**Background**

We sell pet goods to supermarket chains, which reopen prices with us every year. Owners of indoor cats want a toy that plays while they are busy. We need a rechargeable, self-rolling cat toy that throws a laser spot on the floor and trails a soft teaser.

**Goals**

- Run at 0.6 m/s or more on hard floors, for 1.5 hours per charge.
- Turn away from obstacles unaided, and right itself after a paw rolls it over.
- Keep the laser spot moving on the floor as the toy plays.
- Carry a teaser of up to 4 g, which the owner can change without tools.
- Show its lamps to the front and rear.

**Constraints**

- Volume: 100,000 a year.
- Price: 5 US dollars ex works in the first year, falling 3% a year.
- Size without the teaser: at most 70 mm high and 65 mm wide, to fit the shelf box.
- Mass: 100 g.
- Loads: a 20 N tug on the teaser, 50 N on the button, and 20 N from a charging plug pushed in.
- Laser: Class 1 to IEC 60825-1, and never lit when it points level or upward.
- Charging: standard USB-C receptacle, with a mouth of 8.34 × 2.56 mm.
- Environment: indoors, with dust and cat hair.
- The cell must be replaceable with ordinary hand tools.
- The maker is a toy moulder with hand assembly. It has no two-shot presses and no plastic welding, and accepts at most three slides in a mould.

## Design

**What the floor and the paw ask for**

The height limit allows a 60 mm wheel, with 10 mm left for what stands above it. At 0.6 m/s that wheel turns at 191 rpm. Rolling drag is perhaps 0.9 mN·m, still to be measured. Speeding up 100 g at 0.2 m/s² adds 0.1 × 0.2 × 30 mm = 0.6 mN·m. So the drive needs about 1.5 mN·m in play, and more for a nudge. The hard loads come from people: the tug, the button and the plug.

**Something for the motor to push against**

A motor between two wheels needs a reaction. A tail skid would give it, and would save weight. In reverse, though, the reaction lifts the skid. Without ballast the body hangs with less than 1 mN·m, so it would go over the top and take the laser with it.

I hang a drum from the axle and weight its bottom. The motor then lifts the weight, and the weight rolls the toy. The drum rocks at each start and stop, which sweeps the spot without a second drive.

The ballast is 4.6 cm³ of sintered steel at 6.8 g/cm³, or 31 g. It lies low, and forward against the teaser's overhang. All that swings weighs about 76 g, with its centre about 7.8 mm from the axle: 0.076 × 9.81 × 7.8 = 5.8 mN·m at most.

**One motor, and a turn in reverse**

Two motors would steer well. But each motor with its gearbox takes 15 + 9.6 = 24.6 mm along the axle, and the drum has 31.8 mm inside. They would have to overlap, in the space that the cell and ballast need. The price also speaks against a second motor and gear train.

Instead, the right wheel has a one-way bush. Forward, two pawls drive it and the toy runs straight. Backward, they click over 18 saw teeth, the left wheel runs ahead and the toy turns. One hub moulding serves both sides: it has notches for the left bush's dogs and a ratchet for the right one's pawls.

**From 12,000 rpm to the floor**

The motor is a stock N20, 10 × 12 × 15 mm, giving 1.2 mN·m at 0.45 A stalled. Three spur stages of module 0.4 (9:30, 10:32, 10:36) reduce by 38.4.

The motor must not carry the drum over the top, so the bridge chops its current at 0.2 V / 2 Ω = 0.1 A. That leaves 1.2 × (0.10 − 0.03) / (0.45 − 0.03) = 0.2 mN·m at the shaft. At the axle it is 0.2 × 38.4 × 0.73 = 5.6 mN·m, just under the drum's 5.8. A 4 g teaser can take up to 0.004 × 9.81 × 43.5 mm = 1.7 mN·m of that, so the controller must also ease the motor as the drum tilts. With 250 rpm under that load, the toy does 0.79 m/s.

The last mesh carries 5.6 / 7.2 = 0.78 N on teeth 1.8 mm wide, a few MPa against the 20 or so that such plastics bear in long use. Moulded acetal and nylon wheels, used alternately, are ample. One ABS case holds every gear centre, so a single mould core sets them all. The 3 mm steel axle runs in plain 3.15 mm bores; at 0.04 m/s it needs no ball bearings.

**A clear drum without slides**

Clear polycarbonate lets lamps show and takes knocks. The drum is two cups that meet on the middle plane. Button, laser window, charging port and yoke post all straddle that seam, so each half is moulded without a slide. The drum is 56 mm across, 2 mm clear of the floor. Three screws close it, because glue would shut the cell in.

In steady running the laser looks 14° down from about 27 mm up, so its spot lands 27 / tan 14° = 108 mm ahead. The button meets ledges after 0.8 mm, which spare the switch. Ribs at the board's front edge take the plug's push.

**Wheels without two-shot moulding**

The TPE tyre is moulded separately and stretched 2% over an ABS hub. Six ribs key it, and an inner lip snaps behind the hub's mouth.

The tread lies inboard of the hub's bearing, so the toy's weight tilts the wheel. I run the bush through the hub as a spacer and seat a cap on its end. The hub is then guided over 6 mm, with 0.1 mm of play. It tilts about 1°, or 0.5 mm at the tread, out of a 0.9 mm gap to the drum.

**A tail that lets go**

A rod straight out of the drum is the simplest tail. A solid 3.6 mm polycarbonate rod, pulled sideways with 20 N at the teaser's pivot, sees 20 × 15.5 mm / 4.6 mm³ = 68 MPa, which is above its yield of about 60.

So an ABS yoke spans the wheels and pivots on the caps. A split post on the drum only holds it upright, and springs free when the yoke is knocked. A straight tug goes through the arms to the axle's ends, 10 N each. The yoke's mould needs three slides, the maker's limit.

The teaser hangs on a 0.9 mm stainless spring-wire clip, whose ends spring into two holes of the yoke. Its cord runs right through the foam mouse to the feathers, so the tuft doesn't rely on glue alone.

**Cell, board and leads**

The motor takes 0.1 A, the laser 30 mA, the electronics 10 mA and two lamps 5 mA each. A 250 mAh pouch cell gives 250 / 150 = 1.7 hours. It is taped on the ballast, where its weight helps.

Board and gearbox lie side by side along the axle. An LED under each end of the board shines out through the clear drum, to the front and to the rear. Three pairs of leads run to keyed plugs, each through a notch in the board's edge. A sleeve on the gear case keeps them off the turning axle, and none crosses a joint. A tilt sensor lets the controller ease the motor and blank the laser.

**Putting it together, and opening it**

The gear unit goes into the left drum half, then the ballast with its cell, the laser and the board with its button. The leads are plugged in above the open rim before the right half closes. The light rings are glued on, with their flats at the port. Bushes, wheels and yoke follow, and two pressed caps hold them. The teaser comes last.

To change the cell, a blade levers off the caps. Yoke, wheels and bushes slide off and bare the three screws.

**Check against the brief**

- Speed: met, 0.79 m/s at the current limit.
- Run time: met with a new cell, 1.7 hours with the lamps lit.
- Size: width met, 64 mm over the caps' domes. Height is 60 mm with the yoke at 36°, as it runs. At rest without the teaser, the drum hangs about 17° nose down and lifts the yoke's tip to 30 + 44.4 × sin 53° + 3.8 = 69 mm. That is too close to 70 to call, so it is to be tested.
- Mass: missed, about 114 g. Taking 14 g off the ballast would cut the reaction by some 2.7 mN·m, and the motor could then carry the drum over. The ballast must stay, so I ask the buyer whether 114 g will do.
- Turning: to be tested. It relies on grease in the right wheel; dry, the toy may back straight.
- Hanging upright again: to be tested. Thrown on its side, the toy would stand on a flat pivot cap, since its centre of mass is 76 × 7.8 / 114 = 5.2 mm off the axle and the cap 6.3 mm in radius. So each cap has a dome of only 3.2 mm radius, which stands 3.3 mm out past the yoke's disc. The toy falls off it onto a tyre and lies there, 17° off its side. To pass over the tyre's edge, its centre of mass must still rise from 29.2 to 33.4 mm; whether it drives up from there is to be tested.
- Moving spot: missed at each start with a 4 g teaser, otherwise to be tested. The rocking drum sweeps it, but a hard start lifts the beam and blanks it, so the controller speeds up at no more than 0.2 m/s². That takes 0.9 + 0.114 × 0.2 × 30 = 1.6 mN·m, under the 2 at which the laser goes dark with the teaser drawn. With one of 4 g it goes dark from 5.8 × sin 28° − 1.5 = 1.2 mN·m, so each start would blank it: the laser must be aimed lower, or the start slowed, before release.
- Laser: Class 1 is met by the module, under 0.39 mW. Lighting it only at 3° or more below level is to be tested, since the tilt sensor also feels the drum's swing. From about 2 mN·m it goes dark, as on a rug. Rugs also suffer from the 2 mm clearance.
- Teaser: the clip now springs out by hand, but the change without tools is to be tested with the catch. Carrying 4 g is to be tested too, since it relies on the controller.
- Tug of 20 N: missed so far from the side, and otherwise to be tested on clip, yoke and caps. The axle sees about 44 MPa. A sideways pull of a few newtons on one leg frees the clip. A cat could then chew a loose wire, so the clip itself needs a catch that holds 20 N from the side and still opens by hand; the yoke's mould has no slide left for one.
- Button at 50 N and plug at 20 N: to be tested.
- Lamps: met. Front and rear, an LED with a lens 2 mm wide looks out through the clear band, which is 2 × 5.7 = 11.4 mm wide between the light rings.
- Hair and dust: to be tested. The wheels overlap the drum, but there are no seals.
- Cell: met with a blade and a screwdriver; refitting the caps is to be tested.
- Charging: met, by the receptacle's mouth and for the widest plugs. A body 12.35 mm wide would touch round light rings about 0.5 mm before its seat, so both rings have a flat there, 0.65 mm deep, which clears it by about 0.1 mm.
- Maker's limits: met as drawn, with no two-shot or welded piece and at most three slides, in the yoke's mould.
- Volume: not shown yet. The pieces are tooled, with hand work on the teaser's plush and feathers, but 100,000 toys a year take 200,000 hubs and as many tyres. Mould cavities and assembly hours must be worked out.
- Price: not costed, neither the 5 dollars nor the fall of 3% a year; I owe both sums before tooling is ordered. The single motor, the shared hub and the slide-free drum serve it.

The model that follows still lacks the catch, and the laser's lower aim or the slower start. I hold its release for these, and for the buyer's word on the mass.

design.py (build123d, millimetres) builds the pieces and their assembly, and ends with product, the parts list, where each made piece names the folder of its shop programs. Its other words: bodies: what moves as one, the first standing still; joins: how the copies of a body hold; joints: a tree, each at 0 in the pose drawn; after: joints that move first; holds_by: the pair that keeps a setting, or hand, or load; stops: copies that meet at the end of a range; couples: gears, screws, belts and cables; rolls: how it runs on the floor; cables: drawn only; order: each copy with the way it comes from, and how far; show: about six seconds of the product at work; slack: loose by nature, but captive; along: threaded on before the wire is fixed; flexes: a piece that bends as the hinge; bends: pressed aside as the other moves; in_place: wound, tied or threaded where it sits; limbs: a latch, tab or flap that bends as part of its piece; yearly: how many are made in a year; spec: the ratings, loads, sizes and flows of such a product; drives: what moves each axis; tools: tool points with their payload; balances: it walks, flies, swims or balances; tolerances: datums, sizes and fits that matter, by piece. Part 1 of 2:

FILE: design.py
"""Self-rolling laser cat toy: a ballasted clear drum hangs between two driven wheels and carries a yoke with a feathered mouse."""
from math import acos, atan2, cos, degrees, hypot, pi, radians, sin, sqrt, tan

from build123d import *


# Drum, gearing and wheels share one frame: origin on the axle midway between the wheels, X to the rear, Y up, Z toward the left wheel.
# A name that ends in _W is a distance from that middle plane.
DRAFT, SHUT_DRAFT = 0.6, 3.5  # on walls, and on edges where the mould's halves shut on each other
RIB = 1.2
GATE_ROOM = 0.6  # between a gate's face and the next piece, for the vestige

# Tyre
WHEEL_R = 30
TYRE_IN_W, TYRE_OUT_W = 7.8, 23.3
TYRE_MID_W = (TYRE_IN_W + TYRE_OUT_W) / 2
TYRE_CROWN = 0.9
SIDEWALL = 1.5
STRETCH = 0.5  # the bore is drawn as moulded, 2% under the hub
NOTCHES, NOTCH_LONG, NOTCH_WIDE, NOTCH_DEEP = 30, 5.3, 2.8, 2.2
TYRE_LIP, TYRE_LIP_LEAD, TYRE_LIP_ROOM = 1.5, 0.8, 0.15  # an inner lip snaps behind the hub's mouth and keeps the tyre on
KEYS, KEY_WIDE, KEY_HIGH = 6, 1.6, 0.4  # ribs that key the tyre to the hub
WHEEL_TURN = -33

# Hub
HUB_R, HUB_WALL, HUB_FILLET = 26.9, 1, 0.5
HUB_MOUTH_W = TYRE_IN_W + TYRE_LIP + TYRE_LIP_ROOM
HUB_FACE_W = TYRE_OUT_W - SIDEWALL
DISH_R, DISH_FLOOR_W = 19, 21.4
STAR_POINTS, STAR_R, STAR_TOP_W, STAR_ROOT = 7, 17.8, 25.6, 8.4
STAR_CORE_R = 11.6  # the star is cored from behind this far out
SLEEVE_R, SLEEVE_W, POCKET_D, POCKET_W = 5.6, 19.4, 7.8, 22.9
CAP_FOOT_W = POCKET_W + 0.05
RATCHET_TEETH, RATCHET_R, RATCHET_DEEP, RATCHET_WALL = 18, 13.1, 0.8, 0.9  # the ring of saw teeth inside each hub
DOG_R, DOG_WIDE, DOG_HIGH = 4.2, 2, 1.2  # the drive bush's two dogs
BUSH_W, JOURNAL_D, FLANGE_W, FLANGE_R = (17.4, CAP_FOOT_W), 5.5, (17.8, 19.3), 5.4  # both bushes
BUSH_RECESS_D = 4.5  # in the journal's end, for the cap's gate
SPACER_BAND = 0.07  # plus or minus, on the lengths of journal and sleeve
PAWL_R, PAWL_T, PAWL_SWEEP, SPOKE_WIDE = 11.5, 0.8, 100, 2  # the slip bush's two arms

# Drum
DRUM_R, BAND_W, BAND_EDGE_R = 28, 5.7, 27.5
WALL = 1.3
RING_SEAT_R, RING_R, SHOULDER_W = 26.8, 28, 6.9
RING_FLAT, RING_FLAT_ANGLE = 0.65, 10  # depth and place of the flat that lets a wide charging plug reach its seat
BARREL_R, END_W = 24.55, 17.2  # the ends lie inside the wheels
ROOM_R, ROOM_W, LEDGE_W = BARREL_R - WALL, END_W - WALL, SHOULDER_W - 1.3
SEAM_R, LIP, LIP_HIGH = 26.1, 0.7, 1  # the wall's inside at the seam, and the lip on it
SCREW_CIRCLE_R, SCREW_ANGLES = 20.7, (45, 161, 285)
BOSS_D, PILOT_D, PILOT_DEEP, CLEAR_D, WELL_D, SPIGOT, SEAT_W = 4.4, 1.6, 7, 2.2, 4.2, 0.6, 2.1  # for 2 mm tapping screws
POST_D, POST_TOP = 3.6, 39
POST_GAP = 1.1  # between the tips of its two halves, which spring together
BEZEL_D, BEZEL_TOP, WINDOW_D, WINDOW_ANGLE = 8, 29, 3, 186
BEAM_DIP = 14

# Button
BUTTON_X, BUTTON_LONG, BUTTON_WIDE, BUTTON_CORNER, BUTTON_R = -1, 20, 10, 2.5, 28.8
BUTTON_UNDER_R, BUTTON_STOP, BUTTON_PLAY, BUTTON_LEDGE_W = 27.1, 0.8, 0.15, 3.6
TAB_R, TAB_LONG, TAB_WIDE = 25.6, 1.4, 4.6
SYMBOL_X, SYMBOL_D, SYMBOL_LINE, SYMBOL_DEEP = -5.2, 6.6, 0.6, 0.3

# Axle and gearing
AXLE_D, AXLE_BORE, AXLE_HEX, AXLE_END_D, AXLE_W, KNURL_GRIP = 3, 3.15, 2.5, 2.3, 25.8, 0.08
HEX_W = (19.5, POCKET_W)
KNURLS_W = ((8.4, 13.5), (23.2, 25.5), (-25.5, -23.2))  # under the output gear and under each cap
MODULE, PRESSURE_ANGLE, SHIFT, BACKLASH = 0.4, 20, 0.3, 0.06
STAGES = ((9, 30), (10, 32), (10, 36))  # teeth of pinion and wheel, from the motor on
FACE_W = ((7.6, 9.4), (9.8, 11.6), (12, 14.2))  # where the three wheels lie
PINION_GRIP = 0.03
PIN_D, PIN_LONG, PIN_BORE, PIN_GRIP, PIN_BOSS_D, PINS_W = 1.2, 10, 1.3, 0.02, 3.2, (4.6, 5.4)
PIN_PLAY = 0.12  # in the cover: the case alone sets the gears' centres
CASE_W, CASE_JOINT_W, COVER_W, CASE_WALL, TIP_ROOM = 6, 12.4, 15.6, 1.2, 0.3
CASE_FILLET = CASE_WALL / 2
CASE_SCREWS, EAR, EAR_D, CASE_SPIGOT_D = ((-9.9, 14.5), (5, -11.1)), 1.5, 5.2, 3.3
SPIGOT_PLAY, SPIGOT_FLOAT = 0.04, 0.4  # the cover's second seat is a slot, this much longer than wide
ROOF_W = COVER_W - CASE_WALL
OUTPUT_TOP_W, GEAR_HUB_D = ROOF_W - GATE_ROOM, 4.5  # the output gear is narrower than its pinion; a collar in the cover bears on its hub
MOUNT_AT, MOUNT_T = (-11.8, -2.5), 2  # the lug by which the gear case is screwed to the left drum half
GUARD_D, GUARD_W = 5.6, -11  # the sleeve that keeps the leads off the axle
MOTOR_AT, MOTOR_TURN, FIRST_PIN_R = (10.4, -1.2), 15, 9.25
MOTOR_D, MOTOR_FLATS, MOTOR_LONG, MOTOR_BOSS_D, MOTOR_SHAFT_D, MOTOR_SHAFT_LONG, MOTOR_TAGS = 12, 10, 15, 4, 1, 3.85, 4.2  # size N20
MOTOR_HOLES, MOTOR_THREAD, MOTOR_TAPPED, MOTOR_SEAT_T = 4.5, 1.6, 2, 1.5  # its two M1.6 holes, 9 apart
MOTOR_RPM, MOTOR_STALL, MOTOR_STALL_A, MOTOR_FREE_A, EFFICIENCY = 12000, 0.0012, 0.45, 0.03, 0.73
SENSE_VOLTS, SENSE_OHMS = 0.2, 2  # the bridge chops the motor's current at this drop

# Ballast, cell, laser and board
BALLAST_TOP, BALLAST_NOSE, BALLAST_STEP, BALLAST_REAR = -15, -9.5, -16.25, 1.4
BALLAST_FILLET, BALLAST_PLAY = 1, 0.15
BALLAST_R, BALLAST_W, KEEL_R, KEEL_W = 22.95, 15.4, 25.45, LEDGE_W - 0.1  # its keel reaches down into the band
PAD_SIZE, PAD_CORNER, PAD_X = (16.5, 20, 1), 1, -6.75
CELL_T, CELL_WIDE, CELL_LONG, CELL_END, CELL_END_T, CELL_X = 5, 20, 31.5, 4.5, 3.6, 1.5  # pouch cell 502030
CELL_Z = (CASE_W - ROOM_W) / 2
LASER_D, LASER_LONG, LASER_DRIVER, LASER_SUNK = 6, 12, 6.5, 3.4
BOARD_Y, BOARD_T, BOARD_FRONT, BOARD_STEP, BOARD_REAR = 5.3, 1, -15, 21.5, 25.85
BOARD_LEFT, BOARD_RIGHT, BOARD_RIBS = 5.4, 13.2, (-13.3, 18.5)
BOARD_TOP = BOARD_Y + BOARD_T
USB_WIDE, USB_HIGH, USB_LONG, USB_MOUTH = 8.94, 3.16, 6.8, 27.1  # USB Type-C receptacle
PORT_WIDE, PORT_HIGH, PORT_CORNER = 9.3, 3.4, 1.3  # its opening, which grows higher toward the seam
PORT_Y = (4, 10.8)
LAMPS_X = (-14.8, 24.6)  # the faces of the two lenses, under the board's ends
SWITCH_W, SWITCH_H, SWITCH_BODY_H, PLUNGER_D = 6, 9.5, 3.5, 3.5
SOCKETS, SOCKET_W = {"cell": -10.5, "laser": -4.5, "motor": 7.5}, 7  # along the board, and toward its right edge
SOCKET_H, PLUG_H, WIRE_D = 4.25, 6.3, 0.7  # JST SH, two poles
WAY_WIDE, WAY_DEEP, LEAD_W = 2.4, 2.6, 11.6  # beside each socket a notch in the board's edge holds its pair of leads

# Yoke: X from the axle to the lug, Y along the axle
YOKE_ANGLE = 36
ARM_W, ARM_LEAN, CROWN_X, CORNER_R, STRAP_T = 26.2, 1.1, 36.9, 11, 1.6
STRAP_WIDE, CROWN_WIDE, CROWN_T = 10, 7.6, 2.3
DISC_D, DISC_T, CAP_D, CAP_HEAD_W, CAP_TOP_W = 18, 2.7, 12.6, 27.5, 28.8
CAP_NECK_D, TIP_CLEAR = 7.7, 0.4  # its bore ends this far past the axle's tip
CAP_DOME_R = 3.2  # less than the centre of mass lies off the axle, so that the toy can't stand on it
DISC_W = ARM_W - 0.2
HUB_NOSE_W = DISC_W - GATE_ROOM  # the hub ends under the disc, clear of it
LUG_TOP, LUG_WIDE, LUG_GROOVE, LUG_WEB = 48.2, 7.4, 2.4, 3.6
LUG_BLEND = 1.5
CLIP_PIVOT, CLIP_HOLE_D = 43.5, 1.5
DIMPLE_AT, DIMPLE_D, DIMPLE_DEEP = (40.6, -1.9), 1, 0.4
DETENT, LIP_R, PRONG_BEND = 0.3, 0.9, 2.7  # the lips that hold the post, and the degrees that its halves give
YOKE_DROP, CLIP_LIFT = -70, 80  # where the yoke, pulled off the post, nears the floor

# Teaser
CLIP_ANGLE, CLIP_WIRE, CLIP_GAP, CLIP_BEND_R, EYE_R, EYE_FLAT = 21, 0.9, 0.6, 1.5, 2.4, 1.4
CLIP_FREE = 2  # degrees that each bend of the eye closes further than it sits
CLIP_LEG = ((3.8, -90), (7.2, -50), (4, 80))  # straight length, then bend, from the hooked end to the eye
CORD_D, HITCH_X, NOSE_X, NOSE_Z = 3.4, 16.8, 34.5, 0
STRAND_D, STRAND_PITCH, STITCH_X, STITCH_LONG, STITCH_TURN = 2.9, 2.3, 28, 4.5, 40
MOUSE_DROOP, MOUSE_ROLL = 21, 46
HEAD = ((0, 3.3), (5, 6.5), (12, 10.2), (21, 12))  # along the mouse, radius over the plush
RUMP = ((21, 12), (28, 11.4), (35, 8.8), (39, 5.6))
PLUSH, CORE_ENDS, CORD_END, TUFT_D, TUFT_LONG = 1, (5, 36), 36.5, 6, 12
BEAD_X, BEAD_D, BEAD_ANGLE, MOUSE_BACK = 8, 4.4, 62, -72
WHISKER_X, WHISKER_D, WHISKER_LONG = 3, 1.2, 6
VANE_T, QUILL_D, BARB_SWEEP = 0.3, 0.7, 0.8
FEATHERS = {  # length, width, radius of its droop and of its curl; where its quill stands in the tuft, its spread and its tilt
    "pink": ((51, 26, 80, 200), (-0.6, 1.6, -13, -6)),
    "yellow": ((24, 10, 50, 300), (1.3, 0.7, 26, -1)),
    "green": ((59, 20, 105, -300), (-0.1, -0.2, 6, 3)),
    "short green": ((30, 12, 22, -100), (1.2, -1.3, 44, 14)),
    "dark green": ((29, 11, -34, -100), (-1.3, -1.3, -58, 12))}


def polar(r, angle):
    return r * cos(radians(angle)), r * sin(radians(angle))


def bearing(a, b):
    return degrees(atan2(b[1] - a[1], b[0] - a[0]))


def third_corner(a, from_axle, from_a):
    """The point at these distances from the axle and from a, anticlockwise of a."""
    r = hypot(*a)
    return polar(from_axle, bearing((0, 0), a) + degrees(acos((r * r + from_axle**2 - from_a**2) / (2 * r * from_axle))))


def lean(height):
    return height * tan(radians(DRAFT))


CENTRES = [MODULE * (pinion + wheel) / 2 for pinion, wheel in STAGES]
FIRST_AT = third_corner(MOTOR_AT, FIRST_PIN_R, CENTRES[0])
SECOND_AT = third_corner(FIRST_AT, CENTRES[2], CENTRES[1])
SHAFTS = (MOTOR_AT, FIRST_AT, SECOND_AT, (0, 0))
STEPS = [wheel / pinion for pinion, wheel in STAGES]
RATIO = STEPS[0] * STEPS[1] * STEPS[2]
PEAK = MOTOR_STALL * RATIO * EFFICIENCY * (SENSE_VOLTS / SENSE_OHMS - MOTOR_FREE_A) / (MOTOR_STALL_A - MOTOR_FREE_A)
MOTOR_PLACE = Pos(*MOTOR_AT) * Rot(0, 0, MOTOR_TURN)
SCREW_PLACES = [polar(SCREW_CIRCLE_R, a) for a in SCREW_ANGLES]
MOTOR_TAIL = CASE_W - MOTOR_LONG
CELL_Y = BALLAST_TOP + PAD_SIZE[2]
USB_Y = BOARD_TOP + USB_HIGH / 2
LOW = (Align.CENTER, Align.CENTER, Align.MIN)


def mesh_turns():
    """How far each shaft is turned for its teeth to stand in the gaps of the next."""
    turns = [0]
    for k in (2, 1, 0):
        line = bearing(SHAFTS[k + 1], SHAFTS[k])
        turns.insert(0, line + 180 + (180 - STAGES[k][1] * (turns[0] - line)) / STAGES[k][0])
    return turns


def turned(*points):
    """A solid of revolution about Z through (r, z); a pair of points in place of one is an arc through the first to the second."""
    with BuildPart() as solid:
        with BuildSketch(Plane.XZ):
            with BuildLine():
                last = points[0]
                for p in (*points[1:], points[0]):
                    if isinstance(p[0], tuple):
                        ThreePointArc(last, *p)
                        last = p[1]
                    elif p != last:
                        Line(last, p)
                        last = p
            make_face()
        revolve(axis=Axis.Z)
    return solid.part


def peg(d, root, tip, at=(0, 0)):
    """A round boss or core pin, d across at its tip and drafted toward its root."""
    return Pos(*at) * turned((0, root), (d / 2 + lean(abs(tip - root)), root), (d / 2, tip), (0, tip))


def rib(x, y, root, tip):
    """A drafted rib that covers the ranges x and y at its root."""
    with BuildPart() as solid:
        for z, less in ((root, 0), (tip, 2 * lean(abs(tip - root)))):
            with BuildSketch(Plane.XY.offset(z)):
                with Locations((sum(x) / 2, sum(y) / 2)):
                    Rectangle(x[1] - x[0] - less, y[1] - y[0] - less)
        loft(ruled=True)
    return solid.part


def about(middle, wide=RIB):
    return middle - wide / 2, middle + wide / 2


def radial(angle, r=0):
    """A plane square to the radius at this angle; its x lies along the axle."""
    return Plane((*polar(r, angle), 0), x_dir=(0, 0, 1), z_dir=(*polar(1, angle), 0))


WINDOW = Pos(*polar(BEZEL_TOP, WINDOW_ANGLE))
BEAM = WINDOW * radial(180 + BEAM_DIP).location  # Z leaves the window along the beam


# ---------------------------------------------------------------- drum


def drum_envelope():
    """All that lies inside the middle of the drum's wall, for the half at -Z."""
    r, w = ROOM_R + WALL / 2, LEDGE_W + 0.3
    return turned((0, -ROOM_W - WALL / 2), (r - 0.4, -ROOM_W - WALL / 2), (r, -w), (RING_SEAT_R - 0.6, -w), (SEAM_R + 0.3, 0), (SEAM_R + 0.3, SPIGOT), (0, SPIGOT))


def button_opening():
    with BuildPart() as opening:
        with BuildSketch(Plane.XZ.offset(-ROOM_R)):
            with Locations((BUTTON_X, 0)):
                RectangleRounded(BUTTON_LONG + 2 * BUTTON_PLAY, BUTTON_WIDE + 2 * BUTTON_PLAY, BUTTON_CORNER + BUTTON_PLAY)
        extrude(amount=ROOM_R - WHEEL_R)
        ledge_r = BUTTON_UNDER_R - BUTTON_STOP
        for side in (-1, 1):  # ledges limit the button's stroke
            add(turned((0, side * BUTTON_LEDGE_W), (ledge_r, side * BUTTON_LEDGE_W), (ledge_r, side * BAND_W), (0, side * BAND_W)), mode=Mode.SUBTRACT)
    return opening.part


def port_opening():
    """Way for the USB-C receptacle, and the pocket that carries the board's tongue."""
    with BuildPart() as opening:
        with BuildSketch(Plane.YZ.offset(BOARD_STEP)) as port:
            end, half = PORT_WIDE / 2, PORT_HIGH / 2
            seam = half + end * tan(radians(SHUT_DRAFT))
            with Locations((USB_Y, 0)):
                Polygon((seam, 0), (half, end), (-half, end), (-seam, 0), (-half, -end), (half, -end), align=None)
            fillet([v for v in port.vertices() if abs(v.Y) > end / 2], PORT_CORNER)
        extrude(amount=WHEEL_R - BOARD_STEP)
        with BuildPart():
            with BuildSketch(Plane.XZ.offset(0.3 - BOARD_Y)):
                with Locations((BOARD_REAR + 0.1, 0)):
                    RectangleRounded(6, 2 * BOARD_LEFT + 0.2, 1.1, align=(Align.MAX, Align.CENTER))
            extrude(amount=-BOARD_T - 0.6)
            with BuildSketch():
                with Locations((BOARD_REAR + 0.2, BOARD_Y + BOARD_T / 2)):
                    Rectangle(6, BOARD_T + 0.25, align=(Align.MAX, Align.CENTER))
            extrude(amount=BAND_W, taper=DRAFT, both=True, mode=Mode.INTERSECT)
    return opening.part


def laser_opening():
    seat = LASER_D / 2 + 0.05
    tail = -LASER_SUNK - LASER_LONG
    return BEAM * turned((0, tail), (seat, tail), (seat, -LASER_SUNK), (WINDOW_D / 2, -LASER_SUNK), (WINDOW_D / 2, 1), (0, 1))


def post_gap():
    with BuildPart() as gap:
        with BuildSketch(Plane.XZ.rotated((0, 0, YOKE_ANGLE))):
            Polygon((DRUM_R + 0.5, 0), (POST_TOP, -POST_GAP / 2), (POST_TOP, POST_GAP / 2), align=None)
        extrude(amount=POST_D, both=True)
    return gap.part


def board_rib(x, edge_w):
    """A forked rib on the end wall that takes an edge of the board."""
    with BuildPart() as fork:
        add(rib(about(x, 1.4), (BOARD_Y - 1.6, BOARD_TOP + 1.6), -ROOM_W, 2 - edge_w))
        with BuildSketch(Plane.YZ.offset(x)):
            with Locations((BOARD_Y + BOARD_T / 2 + 0.05, -edge_w - 0.1)):
                w = BOARD_T / 2 + 0.1
                Polygon((-w, 0), (w, 0), (w, 1.6), (w + 0.4, 2.2), (-w - 0.4, 2.2), (-w, 1.6), align=None)
        extrude(amount=1, both=True, mode=Mode.SUBTRACT)
    return fork.part


def board_stop(edge_w):
    """A rib from the front screw's boss to the board's front edge: it takes the push of the charging plug."""
    return rib((SCREW_PLACES[1][0], BOARD_FRONT - 0.15), about(BOARD_Y + BOARD_T / 2, 1.6), -ROOM_W, 3.5 - edge_w)


def drum_half(fittings):
    """A cup that opens toward +Z, with all that both halves share and the given bosses and ribs."""
    with BuildPart() as half:
        add(fittings)
        # ribs that shut the ballast in
        add(rib((-BARREL_R, BALLAST_STEP - 1), about(BALLAST_NOSE + BALLAST_PLAY + RIB / 2), -ROOM_W, -LEDGE_W))
        add(rib((BALLAST_REAR + BALLAST_PLAY, SCREW_PLACES[2][0]), about(SCREW_PLACES[2][1]), -ROOM_W, -LEDGE_W))
        # laser cradle
        add(WINDOW * Rot(0, 0, 180 + BEAM_DIP) * rib(about(-10.5, 1.5), (-6.5, 4.5), -ROOM_W, 0))
        add(Rot(0, 0, WINDOW_ANGLE) * rib((ROOM_R + 0.1, DRUM_R), about(-0.6, 8.8), -SHOULDER_W, 0))
        add(drum_envelope(), mode=Mode.INTERSECT)
        barrel_end = BARREL_R - lean(END_W - SHOULDER_W)
        add(turned((0, -END_W), (barrel_end - 1, -END_W), ((barrel_end - 0.3, 0.3 - END_W), (barrel_end, 1 - END_W)), (BARREL_R, -SHOULDER_W),
                   (RING_SEAT_R, -SHOULDER_W), (RING_SEAT_R, -BAND_W), (BAND_EDGE_R, -BAND_W), ((DRUM_R - 0.16, -BAND_W / 2), (DRUM_R, 0)),
                   (SEAM_R, 0), (RING_SEAT_R - RIB, -LEDGE_W), (ROOM_R, -LEDGE_W), (barrel_end - WALL, 0.4 - ROOM_W), (barrel_end - WALL - 0.4, -ROOM_W), (0, -ROOM_W)))
        with BuildSketch(Plane.XY.offset(-LEDGE_W)):  # backing of the button's ledge
            Circle(RING_SEAT_R - 0.5)
            Circle(BUTTON_UNDER_R - BUTTON_STOP - RIB, mode=Mode.SUBTRACT)
            with Locations((BUTTON_X, DRUM_R)):
                Rectangle(BUTTON_LONG + 2, 12, mode=Mode.INTERSECT)
        extrude(amount=LEDGE_W - BUTTON_LEDGE_W)
        with BuildPart() as outside:  # half the post that the yoke clips on, and half the laser's bezel
            r, root = POST_D / 2, DRUM_R - 0.9
            dome = r * cos(pi / 4), POST_TOP - r + r * sin(pi / 4)
            add(radial(YOKE_ANGLE) * turned((0, root), (r + 0.6, root), (r + 0.15, DRUM_R + 0.8), (r, CROWN_X - 1), (r, POST_TOP - r), (dome, (0, POST_TOP))))
            add(post_gap(), mode=Mode.SUBTRACT)
            add(radial(WINDOW_ANGLE) * turned((0, root - 0.4), (BEZEL_D / 2, root - 0.4), (BEZEL_D / 2 - 1, BEZEL_TOP), (0, BEZEL_TOP)))
            split(bisect_by=Plane.XY, keep=Keep.BOTTOM)
        with BuildSketch():  # a flat seat for the charging plug
            low, high = PORT_Y[0] + 0.2, PORT_Y[1]
            Polygon((SEAM_R + 0.1, low), (USB_MOUTH + 0.3, low), (USB_MOUTH + 0.3, high), (BARREL_R, high), align=None)
        extrude(amount=-BAND_W, taper=DRAFT)
        add(rib((USB_MOUTH - 0.05, WHEEL_R), (PORT_Y[0], PORT_Y[1] + 1), -BAND_W - 0.1, 0.1), mode=Mode.SUBTRACT)
        add(turned((0, -END_W), (AXLE_BORE / 2, -END_W), (AXLE_BORE / 2, -ROOM_W - 0.3), (AXLE_BORE / 2 + 0.3, -ROOM_W), (0, -ROOM_W)), mode=Mode.SUBTRACT)
    return half.part


def boss_web(angle, wide):
    return Rot(0, 0, angle) * rib((SCREW_CIRCLE_R, BARREL_R), about(0, wide), -ROOM_W, -LEDGE_W)


def cell_shelf():
    """A broad shelf just under the cell's free end, with a ramp at its tip."""
    top = CELL_Y - 0.2
    with BuildPart() as shelf:
        add(rib((SCREW_PLACES[2][0] + WELL_D, BARREL_R), (top - 1.4, top), -ROOM_W, -LEDGE_W))
        with BuildSketch(Plane.YZ):
            Polygon((top, -LEDGE_W - 2.5), (top, -LEDGE_W), (top - 0.6, -LEDGE_W), align=None)
        extrude(amount=BARREL_R, mode=Mode.SUBTRACT)
    return shelf.part


def make_right_drum_half():
    """The lid: it goes on last, over the plugged leads."""
    fittings = [peg(WELL_D + 2 * RIB, -ROOM_W, 0, at) for at in SCREW_PLACES]  # screw wells
    fittings += [board_rib(x, BOARD_RIGHT) for x in BOARD_RIBS] + [board_stop(BOARD_RIGHT), cell_shelf()]
    with BuildPart() as half:
        add(drum_half(fittings))
        add(turned((SEAM_R, 0), (SEAM_R + LIP, 0), (SEAM_R + LIP - 0.1, LIP_HIGH), (SEAM_R + 0.05, LIP_HIGH)))
        add([button_opening(), port_opening(), laser_opening()], mode=Mode.SUBTRACT)
        for at in SCREW_PLACES:
            add(peg(WELL_D, -END_W, -SEAT_W, at), mode=Mode.SUBTRACT)
            add(Pos(*at) * turned((0, -SEAT_W), (CLEAR_D / 2, -SEAT_W), (CLEAR_D / 2, -SPIGOT), (BOSS_D / 2 + 0.1, -SPIGOT), (BOSS_D / 2 + 0.4, 0), (0, 0)), mode=Mode.SUBTRACT)
    return half.part


def make_left_drum_half():
    """The chassis: gearbox, ballast, laser and board go into it, and the motor's tags and the sockets stand clear of its rim."""
    fittings = [peg(BOSS_D, -ROOM_W, SPIGOT, at) for at in SCREW_PLACES] + [boss_web(a, 3) for a in SCREW_ANGLES]
    fittings += [board_rib(BOARD_RIBS[0], BOARD_LEFT), board_stop(BOARD_LEFT), peg(BOSS_D, -ROOM_W, -CASE_JOINT_W, MOUNT_AT)]
    fittings.append(rib((BALLAST_STEP + BALLAST_FILLET + 1, BALLAST_REAR - 1), about(BALLAST_TOP + BALLAST_PLAY + RIB / 2), -ROOM_W, -LEDGE_W - 2))  # over the ballast
    with BuildPart() as half:
        add(drum_half(fittings))
        add(turned((SEAM_R - 0.8, 0), (SEAM_R + LIP + 0.1, 0), (SEAM_R + LIP, -LIP_HIGH - 0.15), (SEAM_R - 0.7, -LIP_HIGH - 0.15)), mode=Mode.SUBTRACT)
        add([button_opening(), port_opening(), laser_opening()], mode=Mode.SUBTRACT)
        for at in SCREW_PLACES:
            add(Pos(*at) * turned((0, -PILOT_DEEP), (PILOT_D / 2 - lean(PILOT_DEEP) / 2, -PILOT_DEEP), (PILOT_D / 2 + lean(PILOT_DEEP) / 2, SPIGOT - 0.3), (PILOT_D / 2 + 0.3, SPIGOT), (0, SPIGOT)), mode=Mode.SUBTRACT)
            add(peg(CLEAR_D, -END_W, -PILOT_DEEP - RIB, at), mode=Mode.SUBTRACT)  # cored from outside
        add(Pos(*MOUNT_AT) * bore(PILOT_D, -CASE_JOINT_W, -END_W, 0.3), mode=Mode.SUBTRACT)
        mirror(about=Plane.XY, mode=Mode.REPLACE)
    return half.part


def make_light_ring():
    with BuildPart() as ring:
        r = RING_SEAT_R + 0.04  # room for the glue
        add(turned((r + 0.2, BAND_W), (RING_R, BAND_W), (RING_R - 0.03, SHOULDER_W), (r, SHOULDER_W), (r, BAND_W + 0.3)))
        add(rib((RING_R - RING_FLAT, WHEEL_R), about(0, 14), SHOULDER_W + 0.1, BAND_W - 0.1), mode=Mode.SUBTRACT)  # room for the charging plug
    return ring.part


def make_button():
    """Z points up from the axle."""
    foot = BOARD_TOP + SWITCH_H
    with BuildPart() as button:
        with BuildSketch(Plane.YZ):
            with BuildLine():
                w = BUTTON_WIDE / 2 + 0.5
                ThreePointArc((-w, BUTTON_R - 0.5), (0, BUTTON_R), (w, BUTTON_R - 0.5))
                Polyline((w, BUTTON_R - 0.5), (w, BUTTON_UNDER_R), (-w, BUTTON_UNDER_R), (-w, BUTTON_R - 0.5))
            make_face()
        revolve(axis=Axis.Y)
        with BuildSketch():
            with Locations((BUTTON_X, 0)):
                RectangleRounded(BUTTON_LONG, BUTTON_WIDE, BUTTON_CORNER)
        extrude(amount=WHEEL_R, mode=Mode.INTERSECT)
        with BuildPart(mode=Mode.SUBTRACT):  # power symbol
            with BuildSketch():
                with Locations((SYMBOL_X, 0)):
                    Circle(SYMBOL_D / 2)
                    Circle(SYMBOL_D / 2 - SYMBOL_LINE, mode=Mode.SUBTRACT)
                    Rectangle(SYMBOL_D, 2.6, align=(Align.MAX, Align.CENTER), mode=Mode.SUBTRACT)
                with Locations((SYMBOL_X - 1.4, 0)):
                    SlotOverall(4.8, SYMBOL_LINE)
            extrude(amount=WHEEL_R)
            Cylinder(BUTTON_R - SYMBOL_DEEP - 0.05, BUTTON_WIDE, rotation=(90, 0, 0), mode=Mode.SUBTRACT)
        for outer, long in ((BUTTON_UNDER_R + 0.3, BUTTON_LONG), (TAB_R, BUTTON_LONG + 2 * TAB_LONG)):  # two legs, and their tabs under the drum's wall
            with BuildSketch(Plane.XZ):
                Circle(outer)
                Circle(TAB_R - RIB, mode=Mode.SUBTRACT)
                with Locations((BUTTON_X, 0)):
                    Rectangle(long, WHEEL_R, align=(Align.CENTER, Align.MIN), mode=Mode.INTERSECT)
                    Rectangle(BUTTON_LONG - 2 * RIB, WHEEL_R, align=(Align.CENTER, Align.MIN), mode=Mode.SUBTRACT)
            extrude(amount=TAB_WIDE / 2, both=True)
        # the stem's cup sits over the switch's plunger
        cup = PLUNGER_D / 2 + 0.15
        add(Pos(BUTTON_X, 0) * turned((cup + 0.3, foot - 2), (cup + 1, foot - 2), (cup + 1.15, BUTTON_UNDER_R + 0.3), (0, BUTTON_UNDER_R + 0.3), (0, BUTTON_UNDER_R),
                                      (cup - 0.75, BUTTON_UNDER_R), (cup - 0.6, foot), (cup, foot), (cup, foot - 1.6)))
    return button.part


def ballast_outline(r):
    with BuildSketch() as outline:
        Circle(r)
        with Locations((BALLAST_REAR, BALLAST_NOSE)):
            Rectangle(WHEEL_R, WHEEL_R, align=(Align.MAX, Align.MAX), mode=Mode.INTERSECT)
        with Locations((BALLAST_STEP, BALLAST_TOP)):  # a step for the cell
            Rectangle(WHEEL_R, WHEEL_R, align=(Align.MIN, Align.MIN), mode=Mode.SUBTRACT)
        step, *corners = outline.vertices().sort_by_distance((BALLAST_STEP, BALLAST_TOP, 0))
        fillet(corners, 0.6)
        fillet(outline.vertices().sort_by_distance(step)[0], BALLAST_FILLET)
    return outline.sketch


def make_ballast():  # it lies low and forward, against the teaser's overhang; the ledges of both drum halves hold its keel
    with BuildPart() as ballast:
        extrude(ballast_outline(BALLAST_R), amount=BALLAST_W, both=True)
        extrude(ballast_outline(KEEL_R), amount=KEEL_W, both=True)
    return ballast.part


def make_cell_pad():
    with BuildPart() as pad:
        with BuildSketch():
            RectangleRounded(*PAD_SIZE[:2], PAD_CORNER)
        extrude(amount=PAD_SIZE[2])
    return pad.part


# ---------------------------------------------------------------- gearing


def tip_radius(teeth, shift):
    return MODULE * (teeth / 2 + shift + (0.9 if shift > 0 else 1))  # pinions are topped, to keep a land on their teeth


def gear_outline(teeth, shift):
    """Involute teeth, the first on +X."""
    pitch, angle = MODULE * teeth / 2, radians(PRESSURE_ANGLE)
    base, root, tip = pitch * cos(angle), pitch - MODULE * (1.25 - shift), tip_radius(teeth, shift)
    thick = MODULE * (pi / 2 + 2 * shift * tan(angle)) - BACKLASH / 2

    def flank(r, tooth, side):
        a = acos(min(base / r, 1))
        return polar(r, 360 * tooth / teeth + side * degrees(thick / (2 * pitch) + tan(angle) - angle - tan(a) + a))

    start = max(base, root)
    with BuildLine() as tooth:
        for side in (-1, 1):
            ThreePointArc(*(flank(r, 0, side) for r in (start, (start + tip) / 2, tip)))
            if start > root:
                Line(flank(root, 0, side), flank(start, 0, side))
        Line(flank(tip, 0, -1), flank(tip, 0, 1))
        Line(flank(root, 0, 1), flank(root, 1, -1))
    return Face(Wire([Rot(0, 0, 360 * k / teeth) * edge for k in range(teeth) for edge in tooth.edges()]))


def toothed(teeth, shift, z0, z1):
    with BuildPart() as gear:
        extrude(Pos(0, 0, z0) * gear_outline(teeth, shift), amount=z1 - z0, dir=(0, 0, 1))
    return gear.part


def bore(d, z0, z1, lead=0.2):
    """A bore with a lead-in at z0."""
    way = 1 if z1 > z0 else -1
    return turned((0, z0), (d / 2 + lead, z0), (d / 2, z0 + way * lead), (d / 2, z1), (0, z1))


def make_motor_pinion():
    """Its far end is closed, so that it is gated on the axis and has no weld line."""
    z0, floor = FACE_W[0][0], CASE_W + MOTOR_SHAFT_LONG
    with BuildPart() as pinion:
        add(toothed(STAGES[0][0], SHIFT, z0, floor + 0.9))
        add(bore(MOTOR_SHAFT_D - PINION_GRIP, z0, floor), mode=Mode.SUBTRACT)
    return pinion.part


def compound_gear(k):
    """The wheel of stage k with the pinion of the next."""
    top = FACE_W[k + 1][1]
    with BuildPart() as gear:
        add(toothed(STAGES[k][1], -SHIFT, *FACE_W[k]))
        add(toothed(STAGES[k + 1][0], SHIFT, FACE_W[k][1], top))
        add(bore(PIN_BORE, FACE_W[k][0], top), mode=Mode.SUBTRACT)
    return gear.part


def make_first_gear():
    return compound_gear(0)


def make_second_gear():
    return compound_gear(1)


def make_output_gear():
    foot = CASE_W + CASE_WALL + 0.15
    with BuildPart() as gear:
        add(toothed(STAGES[2][1], -SHIFT, FACE_W[2][0], OUTPUT_TOP_W))
        add(peg(GEAR_HUB_D, FACE_W[2][0], foot))
        add(bore(AXLE_D - KNURL_GRIP, foot, OUTPUT_TOP_W), mode=Mode.SUBTRACT)
    return gear.part


def case_outline(grow):
    """A belt line round the motor and the three wheels."""
    radii = [MOTOR_HOLES + MOTOR_THREAD + TIP_ROOM] + [tip_radius(wheel, -SHIFT) + TIP_ROOM for _, wheel in STAGES]
    rounds = [(Vector(*at), r + grow) for at, r in zip(SHAFTS, radii)]
    ways = [bearing(tuple(a), tuple(b)) - degrees(acos((ra - rb) / (b - a).length)) for (a, ra), (b, rb) in zip(rounds, rounds[1:] + rounds[:1])]
    with BuildSketch() as outline:
        with BuildLine():
            for k, (at, r) in enumerate(rounds):
                CenterArc(at, r, ways[k - 1], (ways[k] - ways[k - 1]) % 360)
                to, to_r = rounds[(k + 1) % 4]
                Line(at + Vector(polar(r, ways[k])), to + Vector(polar(to_r, ways[k])))
        make_face()
    return outline.sketch


def case_solid(grow, mouth, floor, corner=0):
    with BuildPart() as solid:
        for z, less in ((mouth, 0), (floor, lean(abs(floor - mouth)))):
            with BuildSketch(Plane.XY.offset(z)):
                add(case_outline(grow - less))
        loft(ruled=True)
        if corner:
            fillet(solid.faces().sort_by_distance((0, 0, floor))[0].edges(), corner)
    return solid.part


def motor_solid(grow, root, tip, draft=0):
    """The can's section, grown by this much at root."""
    with BuildPart() as solid:
        with BuildSketch(Plane.XY.offset(root)) as section:
            Circle(MOTOR_D / 2 + grow)
            Rectangle(2 * MOTOR_D, MOTOR_FLATS + 2 * grow, mode=Mode.INTERSECT)
        extrude(section.sketch, amount=tip - root, taper=draft)
    return solid.part


def case_ear(at, wide, root, tip):
    """The tie from a screw's boss to the case's wall."""
    return Pos(*at) * Rot(0, 0, bearing(at, min(SHAFTS, key=lambda s: hypot(s[0] - at[0], s[1] - at[1])))) * rib((0, 4.5), about(0, wide), root, tip)


def make_gear_case():
    floor = CASE_W + CASE_WALL
    pins = [(at, foot, face[0] - 0.1) for at, foot, face in zip((FIRST_AT, SECOND_AT), PINS_W, FACE_W)]
    with BuildPart() as case:
        add(case_solid(CASE_WALL, CASE_JOINT_W, CASE_W, CASE_FILLET + CASE_WALL))
        for at in CASE_SCREWS:  # the spigots locate the cover
            add([peg(BOSS_D - 0.2, CASE_JOINT_W, CASE_W + 0.6, at), case_ear(at, 2, CASE_JOINT_W, CASE_W + 0.6)])
            add(Pos(*at) * turned((0, CASE_JOINT_W), (CASE_SPIGOT_D / 2, CASE_JOINT_W), (CASE_SPIGOT_D / 2, CASE_JOINT_W + SPIGOT - 0.2), (CASE_SPIGOT_D / 2 - 0.2, CASE_JOINT_W + SPIGOT), (0, CASE_JOINT_W + SPIGOT)))
        add([peg(BOSS_D, CASE_JOINT_W, CASE_JOINT_W - MOUNT_T, MOUNT_AT), case_ear(MOUNT_AT, BOSS_D - 0.2, CASE_JOINT_W, CASE_JOINT_W - MOUNT_T)])
        add(MOTOR_PLACE * motor_solid(1, CASE_W + CASE_WALL / 2, CASE_W - 0.5))  # a low rim clocks the motor by its flats
        add(case_solid(0, CASE_JOINT_W, floor, CASE_FILLET), mode=Mode.SUBTRACT)
        add(MOTOR_PLACE * motor_solid(0.08, CASE_W, CASE_W - 0.5), mode=Mode.SUBTRACT)
        add(peg(GUARD_D, CASE_W, GUARD_W))
        for at, foot, face in pins:
            add([peg(PIN_BOSS_D, floor, face, at), peg(PIN_BOSS_D, CASE_W, foot - 0.7, at)])
            add(Pos(*at) * bore(PIN_D - PIN_GRIP, face, foot), mode=Mode.SUBTRACT)
        for x in (-MOTOR_HOLES, MOTOR_HOLES):
            add(MOTOR_PLACE * peg(2 * MOTOR_THREAD, floor, CASE_W + MOTOR_SEAT_T, (x, 0)))
            add(MOTOR_PLACE * Pos(x, 0) * bore(MOTOR_THREAD + 0.2, CASE_W + MOTOR_SEAT_T, CASE_W, 0.1), mode=Mode.SUBTRACT)
        add(MOTOR_PLACE * bore(MOTOR_BOSS_D + 0.04, CASE_W, floor), mode=Mode.SUBTRACT)
        add([bore(AXLE_BORE, floor, CASE_W), peg(AXLE_BORE + 0.2, GUARD_W, CASE_W)], mode=Mode.SUBTRACT)
        for at in CASE_SCREWS:
            add(Pos(*at) * bore(PILOT_D, CASE_JOINT_W + SPIGOT, CASE_W), mode=Mode.SUBTRACT)
        add(peg(CLEAR_D, CASE_JOINT_W, CASE_JOINT_W - MOUNT_T, MOUNT_AT), mode=Mode.SUBTRACT)
    return case.part


def spigot_slot(d, root, tip, lead=0):
    """A slot d wide at the second case screw, which points at the first; with a lead-in at root."""
    mouth = [(root, d + 2 * lead)] if lead else []
    with BuildPart() as slot:
        for z, wide in (*mouth, (root + lead, d), (tip, d)):
            with BuildSketch(Plane.XY.offset(z)):
                with Locations(CASE_SCREWS[1]):
                    SlotCenterToCenter(SPIGOT_FLOAT, wide, rotation=bearing(*CASE_SCREWS))
        loft(ruled=True)
    return slot.part


def make_gear_cover():
    """A round seat on the first spigot locates it; a slot on the second only keeps it from turning."""
    seat_d, seat_w = CASE_SPIGOT_D + SPIGOT_PLAY, CASE_JOINT_W + SPIGOT + 0.05
    boss, collar = FACE_W[1][1] + 0.25, OUTPUT_TOP_W + 0.2
    with BuildPart() as cover:
        add(case_solid(CASE_WALL, CASE_JOINT_W, COVER_W))
        for at in CASE_SCREWS:
            add([peg(EAR_D, CASE_JOINT_W, CASE_JOINT_W + EAR, at), case_ear(at, BOSS_D - 0.2, CASE_JOINT_W, CASE_JOINT_W + EAR)])
        add(case_solid(0, CASE_JOINT_W, ROOF_W), mode=Mode.SUBTRACT)
        add([peg(3.1, ROOF_W, boss, FIRST_AT), peg(GEAR_HUB_D + 0.5, ROOF_W, collar)])
        add(bore(AXLE_BORE, collar, COVER_W), mode=Mode.SUBTRACT)
        add(Pos(*FIRST_AT) * bore(PIN_D + PIN_PLAY, boss, PINS_W[0] + PIN_LONG + 0.2, 0.3), mode=Mode.SUBTRACT)
        add(Pos(*SECOND_AT) * bore(PIN_D + PIN_PLAY, ROOF_W, COVER_W, 0.3), mode=Mode.SUBTRACT)
        add([peg(CLEAR_D, CASE_JOINT_W, COVER_W, CASE_SCREWS[0]), Pos(*CASE_SCREWS[0]) * bore(seat_d, CASE_JOINT_W, seat_w, 0.1)], mode=Mode.SUBTRACT)
        add([spigot_slot(CLEAR_D, CASE_JOINT_W, COVER_W), spigot_slot(seat_d, CASE_JOINT_W, seat_w, 0.1)], mode=Mode.SUBTRACT)
    return cover.part


def axle_outline():
    r, end = AXLE_D / 2, AXLE_END_D / 2
    half = [(r, HEX_W[1] - 0.5), (end, HEX_W[1]), (end, AXLE_W - 0.3), (end - 0.25, AXLE_W), (0, AXLE_W)]
    return [(x, -z) for x, z in half[::-1]] + half


def make_axle():
    """Each end has a hexagon for a bush and a knurled tip for a cap; both pass through all bearings."""
    with BuildPart() as axle:
        add(turned(*axle_outline()))
        for side in (-1, 1):
            with BuildSketch(Plane.XY.offset(side * HEX_W[0])):
                Circle(AXLE_D)
                RegularPolygon(AXLE_HEX / 2, 6, major_radius=False, mode=Mode.SUBTRACT)
            extrude(amount=side * (HEX_W[1] - HEX_W[0]), mode=Mode.SUBTRACT)
    return axle.part


def axle_bush():
    """What both bushes share: a thrust face toward the drum, a flange, a journal for the hub, and a bore that slides on the axle's hexagon.
    The journal runs through the hub as a spacer for the cap, so that flange and cap keep the wheel upright."""
    r = JOURNAL_D / 2
    with BuildPart() as bush:
        add(turned((0, BUSH_W[0]), (r, BUSH_W[0]), (r + 0.3, FLANGE_W[0]), (FLANGE_R, FLANGE_W[0]), (FLANGE_R, FLANGE_W[1]), (r, FLANGE_W[1]), (r, BUSH_W[1] - 0.1), (r - 0.1, BUSH_W[1]), (0, BUSH_W[1])))
        add(peg(BUSH_RECESS_D, BUSH_W[1], BUSH_W[1] - GATE_ROOM), mode=Mode.SUBTRACT)
        add(bore(AXLE_D + 0.06, BUSH_W[0], HEX_W[0], 0.3), mode=Mode.SUBTRACT)
        with BuildSketch(Plane.XY.offset(HEX_W[0])):
            RegularPolygon(AXLE_HEX / 2 + 0.03, 6, major_radius=False)
        extrude(amount=BUSH_W[1] - HEX_W[0], mode=Mode.SUBTRACT)
    return bush.part


def make_drive_bush():
    """Its two dogs drive the left hub both ways."""
    with BuildPart() as bush:
        add(axle_bush())
        with BuildSketch(Plane.XY.offset(FLANGE_W[1])):
            Circle(DOG_R)
            Circle(JOURNAL_D / 2 - 0.2, mode=Mode.SUBTRACT)
            Rectangle(3 * DOG_R, DOG_WIDE, mode=Mode.INTERSECT)
        extrude(amount=DOG_HIGH)
    return bush.part


def make_slip_bush():
    """A one-way bush. Forward, its two pawls butt against the right hub's teeth. Backward they click over them at under 1 mN m,
    so the left wheel runs ahead and the toy turns. The arms lie unstressed between clicks.
    Journal, flange and pawls, and the right cap's neck and foot, run in light silicone grease."""
    outer, inner = PAWL_R + PAWL_T / 2, PAWL_R - PAWL_T / 2
    with BuildPart() as bush:
        add(axle_bush())
        with BuildSketch() as pawl:
            with BuildLine():
                nib = Polyline(polar(inner, 0.3), polar(RATCHET_R - 0.1, 0.3), polar(RATCHET_R - 0.35, 3), polar(outer, 10))
                ThreePointArc(nib @ 1, polar(outer, PAWL_SWEEP / 2), polar(outer, PAWL_SWEEP + 10))
                spoke = Polyline(polar(outer, PAWL_SWEEP + 10), *[(Rot(0, 0, PAWL_SWEEP + 5) * Pos(DOG_R - 0.6, side * SPOKE_WIDE / 2)).position for side in (1, -1)], polar(inner, PAWL_SWEEP))
                ThreePointArc(spoke @ 1, polar(inner, PAWL_SWEEP / 2), nib @ 0)
            make_face()
            fillet(pawl.vertices().sort_by_distance(spoke @ 1)[0], PAWL_T)
        with BuildSketch(Plane.XY.offset(FLANGE_W[0])) as pawls:
            with PolarLocations(0, 2, -360 / RATCHET_TEETH):
                add(pawl.sketch)
        extrude(pawls.sketch, amount=FLANGE_W[1] - FLANGE_W[0], dir=(0, 0, 1))
    return bush.part


# ---------------------------------------------------------------- wheels


def star(sunk=0):
    """Seven ridges that run down from the middle to the dish; sunk lowers them, to core the star from behind."""
    with BuildPart() as ridge:
        for x, wide, top in ((3, STAR_ROOT, STAR_TOP_W), (9.5, 6, STAR_TOP_W - 1), (STAR_R, 1.5, TYRE_OUT_W - 0.3)):
            with BuildSketch(Plane.YZ.offset(x)):
                foot = DISH_FLOOR_W - 0.3 - sunk
                Polygon((-wide / 2, foot), (wide / 2, foot), (0.3, top - sunk), (-0.3, top - sunk), align=None)
        loft(ruled=True)
    with BuildPart() as ridges:
        with PolarLocations(0, STAR_POINTS):
            add(ridge.part)
    return ridges.part


def dish(sunk=0):
    """The dish's arc from the rim to the middle."""
    return (DISH_R - 0.5 * sunk, TYRE_OUT_W - sunk), ((DISH_R - 2, TYRE_OUT_W - 1.1 - sunk), (DISH_R - 7, DISH_FLOOR_W + 0.1 - sunk)), (0, DISH_FLOOR_W - sunk)


def tyre_keys():
    return [Rot(0, 0, 360 * k / KEYS) * rib((HUB_R - 0.6, HUB_R + KEY_HIGH), about(0, KEY_WIDE), HUB_MOUTH_W, HUB_FACE_W - 2) for k in range(KEYS)]


def root_fillet(r, w, way):
    """The arc from a face at w into the outside of a ring of radius r that stands on it the given way, as points for turned()."""
    bow = HUB_FILLET * (1 - cos(pi / 4))
    return (r + HUB_FILLET, w), ((r + bow, w + way * bow), (r, w + way * HUB_FILLET))


def hub_seat(under=0):
    """The outline that the tyre lies on, from the hub's mouth to the dish's rim."""
    r = HUB_R - under - lean(HUB_FACE_W - HUB_MOUTH_W)
    return (HUB_R - under, HUB_MOUTH_W), (r, HUB_FACE_W - 0.8), (r - 0.8, HUB_FACE_W), *root_fillet(DISH_R + 0.65, HUB_FACE_W, 1), (DISH_R + 0.5, TYRE_OUT_W)


def ratchet():
    """A ring with saw teeth inside it, a fillet on each side of its root, and a lead-in for the pawls."""
    pitch, tip = 360 / RATCHET_TEETH, RATCHET_R - RATCHET_DEEP
    outer, root = RATCHET_R + RATCHET_WALL, DISH_FLOOR_W - HUB_WALL
    with BuildPart() as ring:
        add(turned((0, root + 0.5), (DISH_R - 3.5, root + 0.5), (DISH_R - 3.5, HUB_FACE_W - HUB_WALL - 0.15), *root_fillet(outer + lean(root - FLANGE_W[0]), root + 0.15, -1), (outer, FLANGE_W[0]), (0, FLANGE_W[0])))
        with BuildPart(mode=Mode.SUBTRACT) as room:
            with BuildSketch(Plane.XY.offset(FLANGE_W[0])):
                Polygon(*[polar(r, k * pitch) for k in range(RATCHET_TEETH) for r in (tip, RATCHET_R)], align=None)
            extrude(amount=root - FLANGE_W[0])
            fillet(room.edges().group_by(Axis.Z)[-1], HUB_FILLET)
        add(turned((0, FLANGE_W[0]), (RATCHET_R + 0.1, FLANGE_W[0]), (tip - 0.2, FLANGE_W[0] + 0.5), (0, FLANGE_W[0] + 0.5)), mode=Mode.SUBTRACT)
    return ring.part

def make_hub():
    """One moulding for both sides: the left wheel is driven by its two notches, the right one by its ratchet."""
    back, r = HUB_FACE_W - HUB_WALL, HUB_R - HUB_WALL
    with BuildPart() as hub:
        add(turned(*hub_seat(), *dish(), (0, DISH_FLOOR_W - HUB_WALL), (DISH_R - 7, DISH_FLOOR_W - HUB_WALL), (DISH_R - 3.5, back - 0.15), (DISH_R - 1.5, back + 0.6), (DISH_R - 0.5, back),
                   (r - 0.6, back), (r - 0.2, back - 0.4), (r, HUB_MOUTH_W)))
        add([star(), ratchet()])
        with BuildPart(mode=Mode.SUBTRACT):
            add(star(2))
            add(turned((SLEEVE_R + 0.1, SLEEVE_W), (STAR_CORE_R, SLEEVE_W), (STAR_CORE_R - 0.2, STAR_TOP_W), (SLEEVE_R + 0.3, STAR_TOP_W)), mode=Mode.INTERSECT)
        add(turned((0, SLEEVE_W), (SLEEVE_R - 0.1, SLEEVE_W), (SLEEVE_R, DISH_FLOOR_W), (SLEEVE_R - 0.2, HUB_NOSE_W), (0, HUB_NOSE_W)))
        add(tyre_keys())
        split(bisect_by=Plane.XY.offset(HUB_NOSE_W), keep=Keep.BOTTOM)
        add([peg(POCKET_D, HUB_NOSE_W, POCKET_W), bore(POCKET_D, HUB_NOSE_W, POCKET_W, 0.25), bore(JOURNAL_D + 0.1, SLEEVE_W, POCKET_W, 0.3)], mode=Mode.SUBTRACT)
        with BuildSketch(Plane.XY.offset(SLEEVE_W)):
            Rectangle(2 * DOG_R + 0.3, DOG_WIDE + 0.2)
        extrude(amount=DOG_HIGH, taper=2, mode=Mode.SUBTRACT)
    return hub.part


def make_tyre():
    edge_r, half_r, quarter = WHEEL_R - TYRE_CROWN, WHEEL_R - 0.3 * TYRE_CROWN, (TYRE_OUT_W - TYRE_IN_W) / 4
    lip_r, lip_w = HUB_R - HUB_WALL - STRETCH, TYRE_IN_W + TYRE_LIP  # once stretched on, the lip ends flush with the hub's inside
    lip = (lip_r + TYRE_LIP_LEAD, TYRE_IN_W), (lip_r, TYRE_IN_W + TYRE_LIP_LEAD), (lip_r, lip_w), (HUB_R - STRETCH, lip_w)
    with BuildPart() as tyre:
        add(turned(*lip, *hub_seat(STRETCH)[1:], (edge_r, TYRE_OUT_W), ((half_r, TYRE_MID_W + quarter), (WHEEL_R, TYRE_MID_W)), ((half_r, TYRE_MID_W - quarter), (edge_r, TYRE_IN_W))))
        with PolarLocations(0, KEYS):
            add(rib((HUB_R - 2 * STRETCH, HUB_R - STRETCH + KEY_HIGH), about(0, KEY_WIDE + 0.04), lip_w, HUB_FACE_W - 1.8), mode=Mode.SUBTRACT)
        across = (WHEEL_R - NOTCH_DEEP, WHEEL_R + 1), about(0, NOTCH_WIDE + 0.1)
        outer, inner = rib(*across, TYRE_OUT_W, TYRE_OUT_W - NOTCH_LONG), rib(*across, TYRE_IN_W, TYRE_IN_W + NOTCH_LONG)
        with PolarLocations(0, NOTCHES):
            add([outer, Rot(0, 0, 180 / NOTCHES) * inner], mode=Mode.SUBTRACT)
    return tyre.part


# ---------------------------------------------------------------- yoke


def strap_side(grow, z, sunk=0):
    """The yoke's U at height z, grown outward from the arms' inner faces; sunk lowers its crown."""
    with BuildSketch(Plane.XY.offset(z)) as side:
        w, top = ARM_W + grow, CROWN_X + grow - sunk
        Polygon((0, -w), (top, ARM_LEAN - w), (top, w - ARM_LEAN), (0, w), align=None)
        fillet(side.vertices().group_by(Axis.X)[-1], CORNER_R + grow - sunk)
    return side.sketch


def post_slot():
    """The way through the crown for the drum's post; a pair of lips on each side holds the post, and lets it go before it breaks."""
    r, half, under = POST_D / 2, POST_D / 2 + 0.15, CROWN_X - CROWN_T
    lip_y = r - DETENT + LIP_R
    with BuildPart() as slot:
        with BuildSketch(Plane.YZ.offset(under)):
            Rectangle(2 * half, STRAP_WIDE)
            with GridLocations(2 * lip_y, 2 * sqrt((r + LIP_R) ** 2 - lip_y**2), 2, 2):
                Circle(LIP_R, mode=Mode.SUBTRACT)
        extrude(amount=CROWN_WIDE)
        with BuildSketch():
            with Locations((POST_TOP + 0.35, 0)):
                SlotOverall(2 * CROWN_WIDE, 2 * half, align=(Align.MAX, Align.CENTER))
        extrude(amount=STRAP_WIDE, both=True, mode=Mode.INTERSECT)
    return slot.part


def yoke_eye():
    """The hole that runs on the pivot cap, and the recess for the cap's head; along Z."""
    hole, recess, floor = CAP_NECK_D / 2 + 0.1, CAP_D / 2 + 0.15, CAP_HEAD_W - 0.2
    return turned((0, ARM_W - 1), (hole, ARM_W - 1), (hole, floor - 0.3), (hole + 0.3, floor), (recess - 0.05, floor), (recess + 0.05, CAP_TOP_W + 1), (0, CAP_TOP_W + 1))


def clip_seats(side):
    """The blind hole for one end of the clip, and the dimple under it."""
    hole = Pos(CLIP_PIVOT, 0) * turned((0, CLIP_GAP / 2), (CLIP_HOLE_D / 2 - 0.03, CLIP_GAP / 2), (CLIP_HOLE_D / 2 + 0.03, LUG_WIDE / 2 - 0.2), (CLIP_HOLE_D / 2 + 0.3, LUG_WIDE / 2 + 0.1), (0, LUG_WIDE / 2 + 0.1))
    dimple = peg(DIMPLE_D, LUG_WIDE / 2 + 0.1, LUG_WIDE / 2 - DIMPLE_DEEP, (DIMPLE_AT[0], side * DIMPLE_AT[1]))
    return [Rot(90 * side, 0, 0) * seat for seat in (hole, dimple)]


def make_yoke():
    half = STRAP_WIDE / 2
    with BuildPart() as yoke:
        loft([strap_side(STRAP_T - lean(abs(z)), z) for z in (-half, 0, half)], ruled=True)
        loft([strap_side(lean(abs(z)), z, CROWN_T - STRAP_T) for z in (-half, 0, half)], ruled=True, mode=Mode.SUBTRACT)
        with BuildSketch(Plane.XZ):
            Polygon((0, -half), (CROWN_X + STRAP_T, -CROWN_WIDE / 2), (CROWN_X + STRAP_T, CROWN_WIDE / 2), (0, half), align=None)
        extrude(amount=WHEEL_R, both=True, mode=Mode.INTERSECT)
        r, inner = DISC_D / 2, DISC_W  # a disc over each hub
        disc = turned((0, inner - 0.1), (r - 0.3, inner + 0.05), (r, inner + 0.4), (r, inner + 1.7), ((r - 0.9, inner + DISC_T - 0.35), (CAP_D / 2, inner + DISC_T)), (0, inner + DISC_T))
        for side in (-90, 90):
            add(Rot(side, 0, 0) * disc)
            add(Rot(side, 0, 0) * yoke_eye(), mode=Mode.SUBTRACT)
        with BuildPart():  # the lug for the clip: two arched cheeks and a web
            foot = CROWN_X + 0.5
            with BuildSketch() as plan:
                with Locations((foot, 0)):
                    Rectangle(LUG_TOP + 0.2 - foot, LUG_WIDE, align=(Align.MIN, Align.CENTER))
                fillet(plan.vertices().group_by(Axis.X)[-1], 2.2)
                blend_x = CROWN_X + STRAP_T - 0.05 + LUG_BLEND
                with Locations((foot, 0)):
                    Rectangle(blend_x - foot, LUG_WIDE + 2 * LUG_BLEND, align=(Align.MIN, Align.CENTER))
                with Locations(*[(blend_x, side * (LUG_WIDE / 2 + LUG_BLEND)) for side in (-1, 1)]):
                    Circle(LUG_BLEND, mode=Mode.SUBTRACT)
            extrude(amount=half, taper=2, both=True)
            with BuildSketch(Plane.XZ):
                with Locations((LUG_TOP, 0)):
                    SlotOverall(2 * (LUG_TOP - CROWN_X), CROWN_WIDE, align=(Align.MAX, Align.CENTER))
            extrude(amount=LUG_WIDE, both=True, mode=Mode.INTERSECT)
            for side in (-1, 1):
                with BuildSketch(Plane.XY.offset(side * LUG_WEB / 2)):
                    with Locations((POST_TOP + 1.6, 0)):
                        SlotOverall(LUG_TOP - POST_TOP + 3, LUG_GROOVE, align=(Align.MIN, Align.CENTER))
                extrude(amount=side * half, taper=-2, mode=Mode.SUBTRACT)
        add(post_slot(), mode=Mode.SUBTRACT)
        add(clip_seats(1) + clip_seats(-1), mode=Mode.SUBTRACT)
    return yoke.part


def make_pivot_cap():
    """Pressed on the axle's knurled tip until it seats on the bush. It shuts a wheel in, and its neck carries the hub's outer end and an arm of the yoke.
    A blade under the yoke's disc levers it off; wheel and bush then slide off by hand. Its dome tips the toy off its side, onto a tyre."""
    neck, head, foot, bow = CAP_NECK_D / 2, CAP_D / 2, CAP_FOOT_W, CAP_DOME_R * cos(pi / 4)
    with BuildPart() as cap:
        add(turned((0, foot), (neck - 0.3, foot), (neck, foot + 0.3), (neck, CAP_HEAD_W - 0.08), (head, CAP_HEAD_W), (head, CAP_TOP_W - 0.15),
                   (CAP_DOME_R, CAP_TOP_W), ((bow, CAP_TOP_W + bow), (0, CAP_TOP_W + CAP_DOME_R))))
        add([bore(AXLE_END_D - KNURL_GRIP, foot, AXLE_W + TIP_CLEAR, 0.3), peg(1.5, AXLE_W, CAP_TOP_W + CAP_DOME_R - 1.5)], mode=Mode.SUBTRACT)
    return cap.part
